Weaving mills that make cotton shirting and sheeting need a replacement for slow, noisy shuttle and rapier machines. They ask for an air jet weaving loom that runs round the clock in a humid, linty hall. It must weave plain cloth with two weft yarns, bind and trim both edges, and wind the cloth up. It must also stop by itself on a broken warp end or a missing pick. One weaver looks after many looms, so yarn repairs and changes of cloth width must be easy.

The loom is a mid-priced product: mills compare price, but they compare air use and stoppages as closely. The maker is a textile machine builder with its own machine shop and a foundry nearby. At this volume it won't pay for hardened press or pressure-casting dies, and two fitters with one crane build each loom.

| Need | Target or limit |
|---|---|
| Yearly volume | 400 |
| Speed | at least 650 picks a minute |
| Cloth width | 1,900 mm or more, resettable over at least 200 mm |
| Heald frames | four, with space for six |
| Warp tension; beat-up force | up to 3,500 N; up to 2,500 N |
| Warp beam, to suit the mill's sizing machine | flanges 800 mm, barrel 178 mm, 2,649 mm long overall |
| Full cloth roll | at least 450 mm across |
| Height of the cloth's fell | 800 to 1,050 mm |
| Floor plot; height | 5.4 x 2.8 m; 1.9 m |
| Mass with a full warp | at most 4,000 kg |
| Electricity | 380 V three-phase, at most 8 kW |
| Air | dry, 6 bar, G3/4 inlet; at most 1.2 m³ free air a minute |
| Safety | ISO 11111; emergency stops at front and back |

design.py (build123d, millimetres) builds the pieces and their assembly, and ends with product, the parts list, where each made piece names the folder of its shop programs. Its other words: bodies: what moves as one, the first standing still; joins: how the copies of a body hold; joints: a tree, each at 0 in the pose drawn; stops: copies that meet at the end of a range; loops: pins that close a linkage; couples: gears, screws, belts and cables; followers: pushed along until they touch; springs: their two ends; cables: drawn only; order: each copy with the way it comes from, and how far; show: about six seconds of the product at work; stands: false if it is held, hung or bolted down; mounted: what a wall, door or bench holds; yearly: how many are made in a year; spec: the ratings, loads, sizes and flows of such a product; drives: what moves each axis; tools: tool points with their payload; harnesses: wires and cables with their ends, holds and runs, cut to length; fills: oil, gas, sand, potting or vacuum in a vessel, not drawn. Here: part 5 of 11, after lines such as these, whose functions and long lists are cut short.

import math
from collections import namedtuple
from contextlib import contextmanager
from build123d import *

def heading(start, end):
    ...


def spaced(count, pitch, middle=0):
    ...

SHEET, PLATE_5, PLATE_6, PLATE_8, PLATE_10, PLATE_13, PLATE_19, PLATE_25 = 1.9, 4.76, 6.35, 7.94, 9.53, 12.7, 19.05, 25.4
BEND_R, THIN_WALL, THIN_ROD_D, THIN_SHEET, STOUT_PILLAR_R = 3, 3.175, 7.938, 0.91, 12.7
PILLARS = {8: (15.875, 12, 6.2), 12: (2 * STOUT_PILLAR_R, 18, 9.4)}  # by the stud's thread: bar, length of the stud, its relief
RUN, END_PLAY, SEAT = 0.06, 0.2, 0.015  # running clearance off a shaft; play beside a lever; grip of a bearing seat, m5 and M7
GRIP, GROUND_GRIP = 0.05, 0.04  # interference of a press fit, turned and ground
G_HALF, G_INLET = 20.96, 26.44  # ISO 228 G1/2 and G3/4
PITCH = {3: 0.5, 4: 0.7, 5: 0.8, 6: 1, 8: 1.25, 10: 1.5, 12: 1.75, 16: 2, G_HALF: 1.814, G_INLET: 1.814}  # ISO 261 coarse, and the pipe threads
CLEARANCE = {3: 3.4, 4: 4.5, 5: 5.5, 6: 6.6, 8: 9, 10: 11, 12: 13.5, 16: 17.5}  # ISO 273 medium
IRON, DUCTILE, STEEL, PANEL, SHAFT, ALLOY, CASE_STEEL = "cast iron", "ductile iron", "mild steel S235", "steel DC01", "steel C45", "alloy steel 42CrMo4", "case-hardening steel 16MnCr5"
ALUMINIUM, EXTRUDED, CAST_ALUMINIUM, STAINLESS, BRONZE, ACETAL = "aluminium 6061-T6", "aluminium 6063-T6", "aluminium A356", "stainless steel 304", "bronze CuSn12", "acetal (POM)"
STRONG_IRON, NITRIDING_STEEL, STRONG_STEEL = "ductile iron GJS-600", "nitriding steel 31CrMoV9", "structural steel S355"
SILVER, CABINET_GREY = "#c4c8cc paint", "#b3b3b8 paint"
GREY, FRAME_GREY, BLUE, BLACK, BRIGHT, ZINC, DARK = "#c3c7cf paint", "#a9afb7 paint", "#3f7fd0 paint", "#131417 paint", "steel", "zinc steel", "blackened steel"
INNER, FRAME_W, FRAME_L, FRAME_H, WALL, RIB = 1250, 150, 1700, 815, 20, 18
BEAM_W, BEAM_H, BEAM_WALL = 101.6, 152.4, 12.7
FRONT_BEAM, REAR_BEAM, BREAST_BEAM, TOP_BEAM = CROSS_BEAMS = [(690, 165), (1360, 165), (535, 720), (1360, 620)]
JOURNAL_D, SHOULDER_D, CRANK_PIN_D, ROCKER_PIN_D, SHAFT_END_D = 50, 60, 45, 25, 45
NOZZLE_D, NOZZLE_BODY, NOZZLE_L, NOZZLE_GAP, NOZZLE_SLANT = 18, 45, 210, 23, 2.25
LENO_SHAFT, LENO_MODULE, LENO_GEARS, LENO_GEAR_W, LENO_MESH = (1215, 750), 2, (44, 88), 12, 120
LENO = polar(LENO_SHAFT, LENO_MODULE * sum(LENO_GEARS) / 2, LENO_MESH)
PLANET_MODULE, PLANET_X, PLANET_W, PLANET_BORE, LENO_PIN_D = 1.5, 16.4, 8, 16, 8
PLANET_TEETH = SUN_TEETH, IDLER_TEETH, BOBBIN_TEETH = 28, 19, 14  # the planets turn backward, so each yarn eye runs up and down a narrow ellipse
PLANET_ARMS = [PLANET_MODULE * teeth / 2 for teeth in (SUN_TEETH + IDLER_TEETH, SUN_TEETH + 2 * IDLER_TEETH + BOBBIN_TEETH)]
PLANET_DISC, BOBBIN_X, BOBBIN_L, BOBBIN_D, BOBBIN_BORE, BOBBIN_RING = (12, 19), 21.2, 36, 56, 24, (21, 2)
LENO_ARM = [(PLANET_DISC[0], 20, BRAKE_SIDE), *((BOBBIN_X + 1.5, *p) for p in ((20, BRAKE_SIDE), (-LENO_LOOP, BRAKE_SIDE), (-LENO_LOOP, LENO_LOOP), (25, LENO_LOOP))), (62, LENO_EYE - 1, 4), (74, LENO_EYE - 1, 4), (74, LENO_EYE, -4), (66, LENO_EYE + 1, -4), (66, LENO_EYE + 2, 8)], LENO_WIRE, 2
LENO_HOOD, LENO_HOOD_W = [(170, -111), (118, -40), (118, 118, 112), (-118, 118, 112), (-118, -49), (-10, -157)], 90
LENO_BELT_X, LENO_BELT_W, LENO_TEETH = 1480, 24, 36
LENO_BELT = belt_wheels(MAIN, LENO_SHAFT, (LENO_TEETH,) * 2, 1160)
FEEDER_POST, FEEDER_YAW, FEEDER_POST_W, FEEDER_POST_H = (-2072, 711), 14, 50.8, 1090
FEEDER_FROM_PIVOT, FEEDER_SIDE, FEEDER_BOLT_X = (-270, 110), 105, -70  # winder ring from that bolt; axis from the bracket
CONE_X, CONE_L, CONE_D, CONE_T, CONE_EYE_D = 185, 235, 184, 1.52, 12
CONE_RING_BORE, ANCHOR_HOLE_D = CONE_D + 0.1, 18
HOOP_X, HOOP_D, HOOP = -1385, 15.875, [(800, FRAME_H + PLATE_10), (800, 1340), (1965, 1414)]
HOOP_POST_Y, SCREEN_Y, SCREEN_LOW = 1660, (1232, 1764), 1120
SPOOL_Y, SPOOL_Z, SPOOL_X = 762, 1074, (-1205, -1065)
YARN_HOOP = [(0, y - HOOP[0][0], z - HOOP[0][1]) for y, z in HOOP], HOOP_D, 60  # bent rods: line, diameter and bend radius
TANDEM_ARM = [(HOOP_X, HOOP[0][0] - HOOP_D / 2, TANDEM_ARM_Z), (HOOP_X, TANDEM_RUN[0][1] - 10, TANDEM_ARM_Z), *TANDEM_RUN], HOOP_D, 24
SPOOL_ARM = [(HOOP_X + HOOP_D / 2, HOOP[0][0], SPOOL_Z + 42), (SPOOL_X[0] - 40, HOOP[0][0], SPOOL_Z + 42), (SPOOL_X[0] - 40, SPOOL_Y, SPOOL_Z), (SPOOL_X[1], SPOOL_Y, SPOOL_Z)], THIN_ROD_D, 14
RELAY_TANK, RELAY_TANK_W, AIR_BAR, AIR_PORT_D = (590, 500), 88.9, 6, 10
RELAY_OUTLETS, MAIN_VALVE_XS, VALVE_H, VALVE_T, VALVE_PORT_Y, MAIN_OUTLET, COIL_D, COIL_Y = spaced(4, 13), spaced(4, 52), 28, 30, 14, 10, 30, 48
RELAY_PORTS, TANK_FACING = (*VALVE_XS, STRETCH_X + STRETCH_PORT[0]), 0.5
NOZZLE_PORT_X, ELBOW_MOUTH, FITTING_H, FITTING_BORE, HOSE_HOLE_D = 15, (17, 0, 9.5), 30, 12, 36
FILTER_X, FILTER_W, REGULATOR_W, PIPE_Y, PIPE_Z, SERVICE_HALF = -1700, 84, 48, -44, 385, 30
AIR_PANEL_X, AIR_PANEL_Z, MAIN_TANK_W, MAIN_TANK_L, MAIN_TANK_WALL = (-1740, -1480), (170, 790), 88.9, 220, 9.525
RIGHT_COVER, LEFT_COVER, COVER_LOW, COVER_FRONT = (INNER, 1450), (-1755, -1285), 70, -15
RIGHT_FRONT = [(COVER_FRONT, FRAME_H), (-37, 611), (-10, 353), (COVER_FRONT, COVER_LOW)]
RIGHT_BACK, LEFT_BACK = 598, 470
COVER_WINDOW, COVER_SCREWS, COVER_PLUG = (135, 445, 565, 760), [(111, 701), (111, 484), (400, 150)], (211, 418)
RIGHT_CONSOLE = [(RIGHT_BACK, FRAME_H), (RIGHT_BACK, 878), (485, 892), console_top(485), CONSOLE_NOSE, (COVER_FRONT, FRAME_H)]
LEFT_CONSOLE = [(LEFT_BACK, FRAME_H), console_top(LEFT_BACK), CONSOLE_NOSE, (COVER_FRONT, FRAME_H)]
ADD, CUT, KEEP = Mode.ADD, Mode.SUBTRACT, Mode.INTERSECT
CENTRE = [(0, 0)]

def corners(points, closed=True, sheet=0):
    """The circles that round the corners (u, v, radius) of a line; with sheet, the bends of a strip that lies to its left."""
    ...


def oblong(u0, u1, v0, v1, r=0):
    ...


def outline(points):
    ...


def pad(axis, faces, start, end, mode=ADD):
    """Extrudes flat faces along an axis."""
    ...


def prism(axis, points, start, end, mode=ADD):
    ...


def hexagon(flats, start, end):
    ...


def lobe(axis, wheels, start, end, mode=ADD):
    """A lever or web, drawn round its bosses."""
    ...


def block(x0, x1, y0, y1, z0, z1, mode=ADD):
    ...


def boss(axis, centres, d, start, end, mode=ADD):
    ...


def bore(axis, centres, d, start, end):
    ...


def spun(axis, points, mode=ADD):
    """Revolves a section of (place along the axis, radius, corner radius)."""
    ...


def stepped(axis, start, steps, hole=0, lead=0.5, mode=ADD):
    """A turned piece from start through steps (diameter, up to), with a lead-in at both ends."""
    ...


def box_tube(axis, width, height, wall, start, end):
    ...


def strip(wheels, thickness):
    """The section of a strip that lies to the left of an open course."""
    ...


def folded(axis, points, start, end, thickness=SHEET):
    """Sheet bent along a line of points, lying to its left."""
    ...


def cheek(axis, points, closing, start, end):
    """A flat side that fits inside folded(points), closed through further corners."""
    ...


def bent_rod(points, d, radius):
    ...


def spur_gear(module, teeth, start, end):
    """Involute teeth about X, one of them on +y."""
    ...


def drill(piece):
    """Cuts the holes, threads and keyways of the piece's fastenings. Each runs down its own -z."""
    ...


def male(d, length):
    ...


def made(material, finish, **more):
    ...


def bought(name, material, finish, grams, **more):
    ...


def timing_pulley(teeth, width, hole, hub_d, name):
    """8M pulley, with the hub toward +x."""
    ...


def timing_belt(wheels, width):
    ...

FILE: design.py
@made(STEEL, FRAME_GREY)
def make_leno_bracket():
    """It is also the outer side of the hood over the gears. Origin: on the leno axis."""
    y, foot, (front, back), top = TOP_BEAM[0] - LENO[0], TOP_BEAM[1] + BEAM_H / 2 - LENO[1], spaced(2, 40, LENO_SHAFT[0] - LENO[0]), LENO_SHAFT[1] - LENO[1] + 18
    with BuildPart() as part:
        cheek("X", LENO_HOOD, [(front, foot), (front, top), (back, top), (back, foot), (y + 36, foot), (y + 36, foot + 20), (y - 16, foot + 20)], -PLATE_19 / 2, PLATE_19 / 2)
        bore("X", CENTRE, 16, -PLATE_19, PLATE_19)
        drill("Leno bracket")
    return part.part


@made(PANEL, FRAME_GREY)
def make_leno_hood():
    """Covers the gears and bobbins; the yarn eyes stand out of it."""
    return wrap(LENO_HOOD, *spaced(2, LENO_HOOD_W))


@made(SHAFT, BRIGHT)
def make_leno_stud():
    with BuildPart() as part:
        stepped("X", -PLATE_19, [(16 + GRIP, 0), (28, 4 - END_PLAY), (20 - RUN, PLANET_X - END_PLAY), (12 + GRIP, PLANET_X + PLANET_W)])
    return part.part


@made("PA6 cast", "#e6e0cf plastic")
def make_leno_carrier():
    with BuildPart() as part:
        spur_gear(LENO_MODULE, LENO_GEARS[1], 0, LENO_GEAR_W)
        bore("X", CENTRE, 20, 0, LENO_GEAR_W)
        bore("X", [(side * arm, 0) for arm in PLANET_ARMS for side in (-1, 1)], LENO_PIN_D, 0, LENO_GEAR_W)
    return part.part


@made(SHAFT, DARK)
def make_leno_sun():
    with BuildPart() as part:
        spur_gear(PLANET_MODULE, SUN_TEETH, -END_PLAY, PLANET_W)
        bore("X", CENTRE, 12, -END_PLAY, PLANET_W)
    return part.part


@made(ACETAL, "white plastic")
def make_leno_idler():
    with BuildPart() as part:
        spur_gear(PLANET_MODULE, IDLER_TEETH, 0, PLANET_W)
        bore("X", CENTRE, 10, 0, PLANET_W)
    return part.part


RING_X = BOBBIN_X + BOBBIN_L + BOBBIN_RING[1] / 2


@made(ACETAL, "white plastic")
def make_leno_planet():
    """The planet gear, with the disc that holds the tension arm and the spindle for the bobbin."""
    spindle, (near, far) = BOBBIN_BORE - END_PLAY, spaced(2, 1.3 * BOBBIN_RING[1], RING_X)
    with BuildPart() as part:
        spur_gear(PLANET_MODULE, BOBBIN_TEETH, 0, PLANET_W)
        stepped("X", PLANET_W, [(16, PLANET_DISC[0]), (76, PLANET_DISC[1]), (30, BOBBIN_X - END_PLAY), (spindle, near), (BOBBIN_RING[0], far), (spindle, far + 2)], lead=0)
        bore("X", CENTRE, 10, 0, BOBBIN_X)
        bore("X", CENTRE, PLANET_BORE, BOBBIN_X, far + 2)
        drill("Leno planet")
    return part.part


@made(ACETAL, "white plastic")
def make_leno_bobbin():
    """Turns on the planet's spindle to pay out; it is pulled off over the O-ring to be wound again."""
    with BuildPart() as part:
        stepped("X", 0, [(BOBBIN_D, 3), (30, BOBBIN_L - 3), (BOBBIN_D, BOBBIN_L)], BOBBIN_BORE, 0.8)
    return part.part


def make_bobbin_ring():
    with BuildPart() as part:
        Torus(sum(BOBBIN_RING) / 2, BOBBIN_RING[1] / 2)
    return part.part


@made("spring steel", BRIGHT, flexible=True)
def make_leno_tension_arm():
    """Its first side brakes the bobbin's rim with 1 N; the rest is a soft spring, whose eye takes up the slack of the yarn."""
    return bent_rod(*LENO_ARM)


def leno_pin(length):
    """Knurled where it is pressed into the carrier."""
    with BuildPart() as part:
        stepped("X", 4, [(LENO_PIN_D + 2 * GRIP, 4 + LENO_GEAR_W), (10 - 2 * RUN, PLANET_X + length + END_PLAY), (14, PLANET_X + length + 2.2)], lead=0.4)
    return part.part


@made(SHAFT, BRIGHT)
def make_leno_pin():
    return leno_pin(PLANET_W)


@made(SHAFT, BRIGHT)
def make_planet_pin():
    return leno_pin(BOBBIN_X)


@made(SHAFT, DARK)
def make_leno_drive_pulley():
    return timing_pulley(LENO_TEETH, LENO_BELT_W, SHAFT_END_D, 72, "Leno drive pulley")


@made(ALUMINIUM, "aluminium")
def make_leno_pulley():
    return timing_pulley(LENO_TEETH, LENO_BELT_W, 20, 42, "Leno pulley")


@bought("timing belt 1160-8M-20", "rubber CR", "black rubber", 130)
def make_leno_belt():
    return timing_belt(LENO_BELT, LENO_BELT_W)


ENCODER = "hollow shaft encoder 45 bore, 360 pulses, 24 V"


@bought(ENCODER, ALUMINIUM, "black plastic", 600)
def make_encoder_case():
    with BuildPart() as part:
        stepped("X", 0, [(140, 3), (100, 30)], 62.2)
        drill("Encoder case")
    return part.part


@bought(ENCODER, ALUMINIUM, "aluminium", 150)
def make_encoder_hub():
    with BuildPart() as part:
        stepped("X", 1, [(62, 46)], SHAFT_END_D + 0.02)
        drill("Encoder hub")
    return part.part


# ---- Pieces: weft supply
FEEDER = "drum weft feeder for 2000 m/min, with 24 V 100 W servo motor and stop pin"


@bought(FEEDER, CAST_ALUMINIUM, "aluminium", 6500)
def make_feeder_body():
    """Motor housing, stationary drum, and the arm that carries the stop pin. Origin: the winder ring."""
    with BuildPart() as part:
        spun("X", [(-170, 3), (-170, 62, 25), (-100, 88, 60), (-16, 90), (-16, 20), (16, 20), (16, 66), (118, 64, 14), (118, 3)])
        pad("X", [Rot(0, 0, angle) * outline(oblong(50, 70, -3, 3)) for angle in range(15, 360, 30)], 28, 118, CUT)
        prism("Y", [(-130, 60), (-20, 60), (-20, 104), (70, 104), (70, 72), (115, 72), (125, 114), (-130, 114)], -24, 24)
        block(-110, -30, 60, FEEDER_SIDE, -25, 25)
        drill("Feeder body")
    return part.part


@bought(FEEDER, "PA6", "#e8662a plastic", 500)
def make_feeder_winder():
    with BuildPart() as part:
        spun("X", [(-15.8, 20.05), (-15.8, 98, 4), (14, 98, 4), (15.8, 70), (15.8, 20.05)])
        bore("X", [(84, 0)], 6, -16, 16)
    return part.part


@bought(FEEDER, "ABS", "#2f86d6 plastic", 400)
def make_feeder_hood():
    with BuildPart() as part:
        prism("Y", [(-150, 114), (150, 114), (140, 134, 10), (100, 142), (95, 166, 8), (15, 166, 10), (0, 146), (-90, 138, 60)], -34, 34)
    return part.part


@made(STEEL, GREY)
def make_feeder_bracket():
    """Origin: the winder ring."""
    pivot = (-FEEDER_FROM_PIVOT[0], -FEEDER_FROM_PIVOT[1])
    with BuildPart() as part:
        lobe("Y", [(-100, 0, 26), (60, -90, -60), (170, -185, 25), (pivot[0] + 25, -185, 25), (*pivot, 52), (CONE_X, 0, 28)], FEEDER_SIDE, FEEDER_SIDE + PLATE_10)
        bore("Y", [(FEEDER_BOLT_X, 0)], CLEARANCE[16], FEEDER_SIDE, FEEDER_SIDE + PLATE_10)  # for the feeder's plug
        drill("Feeder bracket")
    return part.part


@made(STEEL, "#e9e9e6 paint")
def make_cone_ring():
    with BuildPart() as part:
        boss("X", CENTRE, CONE_D + 18, 0, PLATE_10)
        block(0, PLATE_10, 0, FEEDER_SIDE, -18, 18)
        bore("X", CENTRE, CONE_RING_BORE, 0, PLATE_10)
    return part.part


CONE = corners([(CONE_L + 30, CONE_EYE_D / 2), (CONE_L + 30, 14, 3), (CONE_L, 14, 10), (14, CONE_D / 2, 10), (0, CONE_D / 2)], False, CONE_T)


@made("aluminium 1050-H14", "#7f8a88 paint")
def make_balloon_cone():
    with BuildPart() as part:
        revolve(strip(CONE, CONE_T), Axis.X)
    return part.part


@made(STEEL, GREY)
def make_feeder_post():
    with BuildPart() as part:
        block(*spaced(2, FEEDER_POST_W) * 2, PLATE_19, FEEDER_POST_H)
        drill("Feeder post")
    return part.part


@made(STEEL, GREY)
def make_feeder_foot():
    with BuildPart() as part:
        prism("Z", oblong(-300, 120, -230, 110, 40), 0, PLATE_19)
        bore("Z", [(x, y) for x in (-260, 80) for y in (-190, 70)], ANCHOR_HOLE_D, 0, PLATE_19)
    return part.part


hoop_height = lambda y: HOOP[1][1] + (y - HOOP[1][0]) * math.tan(math.radians(heading(*HOOP[1:])))


@made(STRONG_STEEL, SILVER)
def make_yarn_hoop():
    return bent_rod(*YARN_HOOP)


@made(STRONG_STEEL, SILVER)
def make_hoop_post():
    with BuildPart() as part:
        boss("Z", CENTRE, HOOP_D, 0, round(hoop_height(HOOP_POST_Y)) + 12 - HOOP[0][1])
    return part.part


@made(STRONG_STEEL, SILVER)
def make_hoop_foot():
    with BuildPart() as part:
        prism("Z", oblong(-14, 80, -16, 16, 6), 0, PLATE_10)
        drill("Hoop foot")
    return part.part


@made(PANEL, "#e9e9e6 paint")
def make_fly_screen():
    """Hangs from the hoop between the weft packages and the warp. Origin: its middle plane, over the front foot."""
    drop = HOOP_D / 2 / math.cos(math.radians(heading(*HOOP[1:])))
    with BuildPart() as part:
        prism("X", [(SCREEN_Y[0], SCREEN_LOW, 8), (SCREEN_Y[1], SCREEN_LOW, 8), *((y, hoop_height(y) - drop) for y in SCREEN_Y[::-1])], -SHEET / 2, SHEET / 2)
    return part.part


@made(STRONG_STEEL, SILVER)
def make_tandem_arm():
    """From the hoop forward, then along the nozzles into their holder. Drawn where it stands."""
    return bent_rod(*TANDEM_ARM)


@made(ALUMINIUM, "aluminium")
def make_tandem_holder():
    with BuildPart() as part:
        prism("X", oblong(-16, 42, -27, 27, 8), NOZZLE_BODY - PLATE_19, NOZZLE_BODY)
        bore("X", [(26, 0)], HOOP_D - 0.03, 0, NOZZLE_BODY)
        drill("Tandem holder")
    return part.part


@made(STEEL, SILVER)
def make_spool_arm():
    """Drawn where it stands."""
    return bent_rod(*SPOOL_ARM)


@bought("spool of selvedge yarn 50 x 140", "PP", "white plastic", 120)
def make_selvedge_spool():
    with BuildPart() as part:
        stepped("X", 0, [(26, 6), (50, SPOOL_X[1] - SPOOL_X[0] - 10), (30, SPOOL_X[1] - SPOOL_X[0])], 7.86, 1)
    return part.part


# ---- Pieces: air
@made(STEEL, FRAME_GREY)
def make_relay_tank():
    with BuildPart() as part:
        box_tube("X", RELAY_TANK_W, RELAY_TANK_W, PLATE_5, PLATE_13 - INNER, INNER - PLATE_13)
        bore("Y", [(x, 0) for x in RELAY_PORTS], AIR_PORT_D, 0, RELAY_TANK_W)
    return part.part


@made(STEEL, FRAME_GREY)
def make_relay_tank_end():
    with BuildPart() as part:
        prism("X", oblong(-52, 52, -85, 85, 10), -PLATE_13, 0)
        drill("Relay tank end")
    return part.part


@made(STEEL, FRAME_GREY)
def make_valve_pad():
    """A bright flat along the relay tank, welded all round."""
    with BuildPart() as part:
        block(RELAY_PORTS[0] - 30, RELAY_PORTS[-1] + 22, 0, PLATE_13, -31.75, 31.75)
        bore("Y", [(x, 0) for x in RELAY_PORTS], AIR_PORT_D, 0, PLATE_13)
        drill("Valve pad")
    return part.part


def solenoid_valve(width, outlets, name, needles=()):
    """Sealed to its pad by its own O-ring; the push-in outlets are on top, and the coil's lead leaves below."""
    with BuildPart() as part:
        block(-width / 2, width / 2, 0, VALVE_T, -VALVE_H, VALVE_H)
        boss("Y", CENTRE, COIL_D, VALVE_T, 62)
        for x in needles:
            boss("Z", [(x, VALVE_PORT_Y)], 11, -VALVE_H - 14, -VALVE_H)
        bore("Y", CENTRE, 8, 0, VALVE_PORT_Y + 2)
        bore("X", [(VALVE_PORT_Y, 0)], 6, min(0, *outlets) - 3, max(outlets) + 3)
        bore("Z", [(x, VALVE_PORT_Y) for x in outlets], 4, 0, VALVE_H)
        drill(name)
    return part.part


@bought("fast 2/2 solenoid valve for air jet looms, 24 V 10 W, with throttle and holding-air bypass needles, flange ported with O-ring, push-in outlet 6", ALUMINIUM, "black plastic", 260)
def make_air_valve():
    """One needle sets its own nozzle's blast; the other lets a breath of air past the shut valve, which keeps the waiting weft threaded."""
    return solenoid_valve(34, [MAIN_OUTLET], "Air valve", spaced(2, 18))


@bought("fast 2/2 solenoid valve for relay nozzles, 24 V 10 W, flange ported with O-ring, four push-in outlets 6", ALUMINIUM, "black plastic", 300)
def make_relay_valve():
    return solenoid_valve(54, RELAY_OUTLETS, "Relay valve")


@made(STEEL, FRAME_GREY)
def make_main_tank():
    with BuildPart() as part:
        box_tube("X", MAIN_TANK_W, MAIN_TANK_W, MAIN_TANK_WALL, -MAIN_TANK_L / 2, MAIN_TANK_L / 2)
        split(bisect_by=Plane.ZX.offset(TANK_FACING - MAIN_TANK_W / 2))  # milled flat for the valves
        bore("Y", [(x, 0) for x in MAIN_VALVE_XS], AIR_PORT_D, -MAIN_TANK_W, 0)
        drill("Main tank")
    return part.part

@made(STEEL, FRAME_GREY)
def make_main_tank_end():
    with BuildPart() as part:
        prism("X", [(-50, -50, 6), (40, -50), (40, -72), (55, -72), (55, 72), (40, 72), (40, 50), (-50, 50, 6)], 0, PLATE_13)
        drill("Main tank end")
    return part.part


@made(STEEL, GREY)
def make_air_panel():
    with BuildPart() as part:
        prism("Y", oblong(0, AIR_PANEL_X[1] - AIR_PANEL_X[0], 0, AIR_PANEL_Z[1] - AIR_PANEL_Z[0], 8), -PLATE_8, 0)
        drill("Air panel")
    return part.part


SERVICE_UNIT = "air service unit 10 bar: lockable dump valve and filter G3/4 with drain, two manifold pressure regulators G1/2 with gauges in their knobs"


@bought(SERVICE_UNIT, ALUMINIUM, "aluminium", 450)
def make_air_regulator():
    """The supply runs through to the next one; the set pressure leaves at the top. Its knob, with the gauge in it, stands out of the air box, and is set while the loom weaves."""
    with BuildPart() as part:
        block(-12, 12, -4, 0, -SERVICE_HALF - 18, 0)
        block(-REGULATOR_W / 2, REGULATOR_W / 2, -70, 0, -SERVICE_HALF, SERVICE_HALF)
        stepped("Y", 0, [(30, 14), (HOSE_HOLE_D - 1, 56)], lead=1)
        bore("X", [(PIPE_Y, -8)], 14, -REGULATOR_W, REGULATOR_W)
        bore("Z", [(0, PIPE_Y)], FITTING_BORE, -8, SERVICE_HALF)
        drill("Air regulator")
    return part.part


@bought(SERVICE_UNIT, ALUMINIUM, "aluminium", 1100)
def make_air_filter():
    """The mill's air line screws into its G3/4 port, ISO 228, and the air passes through the bowl."""
    with BuildPart() as part:
        block(-30, 30, -4, 0, 0, SERVICE_HALF + 18)
        block(-FILTER_W / 2, FILTER_W / 2, -FILTER_W, 0, -SERVICE_HALF, SERVICE_HALF)
        boss("Z", [(0, PIPE_Y)], 68, -160, -SERVICE_HALF)
        boss("Z", [(0, PIPE_Y)], 14, -172, -160)
        prism("Y", oblong(-24, 24, -6, 6, 5), -FILTER_W - 22, -FILTER_W)
        bore("Z", [(0, PIPE_Y)], 60, -155, -SERVICE_HALF)
        for side in (-1, 1):
            bore("X", [(PIPE_Y, -8)], 18, side * 6, side * FILTER_W)
            bore("Z", [(side * 14, PIPE_Y)], 14, -SERVICE_HALF, -8)
        drill("Air filter")
    return part.part


@bought("push-in fitting G1/2 for hose 16, with sealing ring", "brass C360", "chrome", 55, threads=male(G_HALF, 10))
def make_tank_fitting():
    with BuildPart() as part:
        stepped("Z", -10, [(G_HALF, 0), (23, FITTING_H)])
        hexagon(24, 0, 9)
        bore("Z", CENTRE, FITTING_BORE, -10, FITTING_H)
    return part.part


@bought("safety relief valve G1/2, 8 bar, with sealing ring", "brass C360", "brass", 120, threads=male(G_HALF, 10))
def make_relief_valve():
    with BuildPart() as part:
        stepped("Z", -10, [(G_HALF, 0), (20, 44), (8, 48), (14, 56)])
        hexagon(24, 0, 9)
        bore("Z", CENTRE, 10, -10, 12)
        bore("X", [(0, 20)], 7, -12, 12)
    return part.part


@bought("mini ball valve G1/2 for draining, with sealing ring", "brass C360", "chrome", 95, threads=male(G_HALF, 10))
def make_air_cock():
    with BuildPart() as part:
        stepped("Z", -10, [(G_HALF, 1)])
        hexagon(24, 0, 50)
        prism("Y", oblong(-7, 22, 26, 38, 5), 12, 22)
        for start, end in ((-10, 25), (39, 50)):
            bore("Z", CENTRE, 10, start, end)
    return part.part


@bought("swivel push-in elbow M6 for hose 6, with sealing ring", "brass C360", "chrome", 8, threads=male(6, 4))
def make_elbow_fitting():
    reach, _, height = ELBOW_MOUTH
    with BuildPart() as part:
        stepped("Z", -4, [(6, 0), (8, height)], lead=0.4)
        hexagon(9, 0, 3)
        boss("X", [(0, height)], 10.5, -5, reach)
        bore("Z", CENTRE, 3.5, -4, height)
        bore("X", [(0, height)], 4, -2.5, reach)
    return part.part


# ---- Pieces: covers. They are drawn where they stand.
def wrap(points, start, end, name=None, axis="X"):
    with BuildPart() as part:
        folded(axis, points, start, end)
        drill(name)
    return part.part


def side_sheet(points, closing, name=None, axis="X"):
    """A flat side from 0 to one thickness along the axis."""
    with BuildPart() as part:
        cheek(axis, points, closing, 0, SHEET)
        drill(name)
    return part.part


@made(PANEL, GREY)
def make_right_cover_front():
    with BuildPart() as part:
        folded("X", RIGHT_FRONT, *RIGHT_COVER)
        bore("Y", [(x, 178) for x in (1275, 1340)], 8, -40, 0)
    return part.part


@made(PANEL, GREY)
def make_right_cover_side():
    with BuildPart() as part:
        cheek("X", RIGHT_FRONT, [(480, COVER_LOW), (480, 190), (RIGHT_BACK, 190), (RIGHT_BACK, FRAME_H)], 0, SHEET)
        prism("X", oblong(*COVER_WINDOW, 12), 0, SHEET, CUT)
        bore("X", [COVER_PLUG], 70, 0, SHEET)
        drill("Right cover side")
    return part.part


@bought("blanking plug 70", "rubber EPDM", "black rubber", 25)
def make_cover_plug():
    with BuildPart() as part:
        stepped("X", -6, [(70, 0), (78, 2.5)], lead=1)
    return part.part


@made(PANEL, BLUE)
def make_right_console():
    return wrap(RIGHT_CONSOLE, *RIGHT_COVER, "Right console")


@made(PANEL, BLUE)
def make_right_console_inner_side():
    return side_sheet(RIGHT_CONSOLE, [])


@made(PANEL, BLUE)
def make_right_console_outer_side():
    return side_sheet(RIGHT_CONSOLE, [], "Right console outer side")


@made(PANEL, BLUE)
def make_left_console():
    return wrap(LEFT_CONSOLE, *LEFT_COVER, "Left console")


@made(PANEL, BLUE)
def make_left_console_side():
    return side_sheet(LEFT_CONSOLE, [])


@made(STEEL, ZINC)
def make_console_foot():
    with BuildPart() as part:
        block(-45, 45, -PLATE_25, 0, 0, PLATE_25)
        drill("Console foot")
    return part.part


@made(STAINLESS, "stainless steel")
def make_button_plate():
    with BuildPart() as part:
        prism("Z", oblong(-55, 55, 12, 350, 8), 0, THIN_SHEET)
        drill("Button plate")
    return part.part


DEVICE = [{"male": True, "d": 22, "pitch": 1.5, "from": [0, 0, 0], "to": [0, 0, -12]}]


@bought("lock nut M22x1.5", "PA6", "black plastic", 2.5, threads=[{"male": False, "d": 22, "pitch": 1.5, "from": [0, 0, 0], "to": [0, 0, -6]}])
def make_device_nut():
    with BuildPart() as part:
        with BuildSketch():
            RegularPolygon(14.5, 6, major_radius=False)
            Circle(11, mode=CUT)
        extrude(amount=-6)
    return part.part


def push_button(head_d, head_h):
    with BuildPart() as part:
        spun("Z", [(-42, 0), (-42, 10), (-12, 10), (-12, 11), (0, 11), (0, 15), (14, 15), (14, 11), (head_h - 11, 11), (head_h - 11, head_d / 2), (head_h, head_d / 2, 5), (head_h, 0)])
    return part.part


@bought("mushroom push button 22, red, 1 NC", "PA6", "#e5404f plastic", 45, threads=DEVICE)
def make_stop_button():
    return push_button(40, 36)


@bought("push button 22, black, 1 NO", "PA6", "black plastic", 35, threads=DEVICE)
def make_inch_button():
    return push_button(28, 26)


@bought("push button 22, green, 1 NO", "PA6", "#2fa352 plastic", 35, threads=DEVICE)
def make_start_button():
    return push_button(28, 26)


@bought("emergency stop button 22, latching, 2 NC", "PA6", "#dd2430 plastic", 60, threads=DEVICE)
def make_emergency_stop():
    return push_button(42, 38)


STUD, STOUT_STUD = ([{"male": True, "d": d, "pitch": PITCH[d], "from": [0, 0, -2 * PITCH[d]], "to": [0, 0, -stud]}] for d, (_, stud, _) in PILLARS.items())
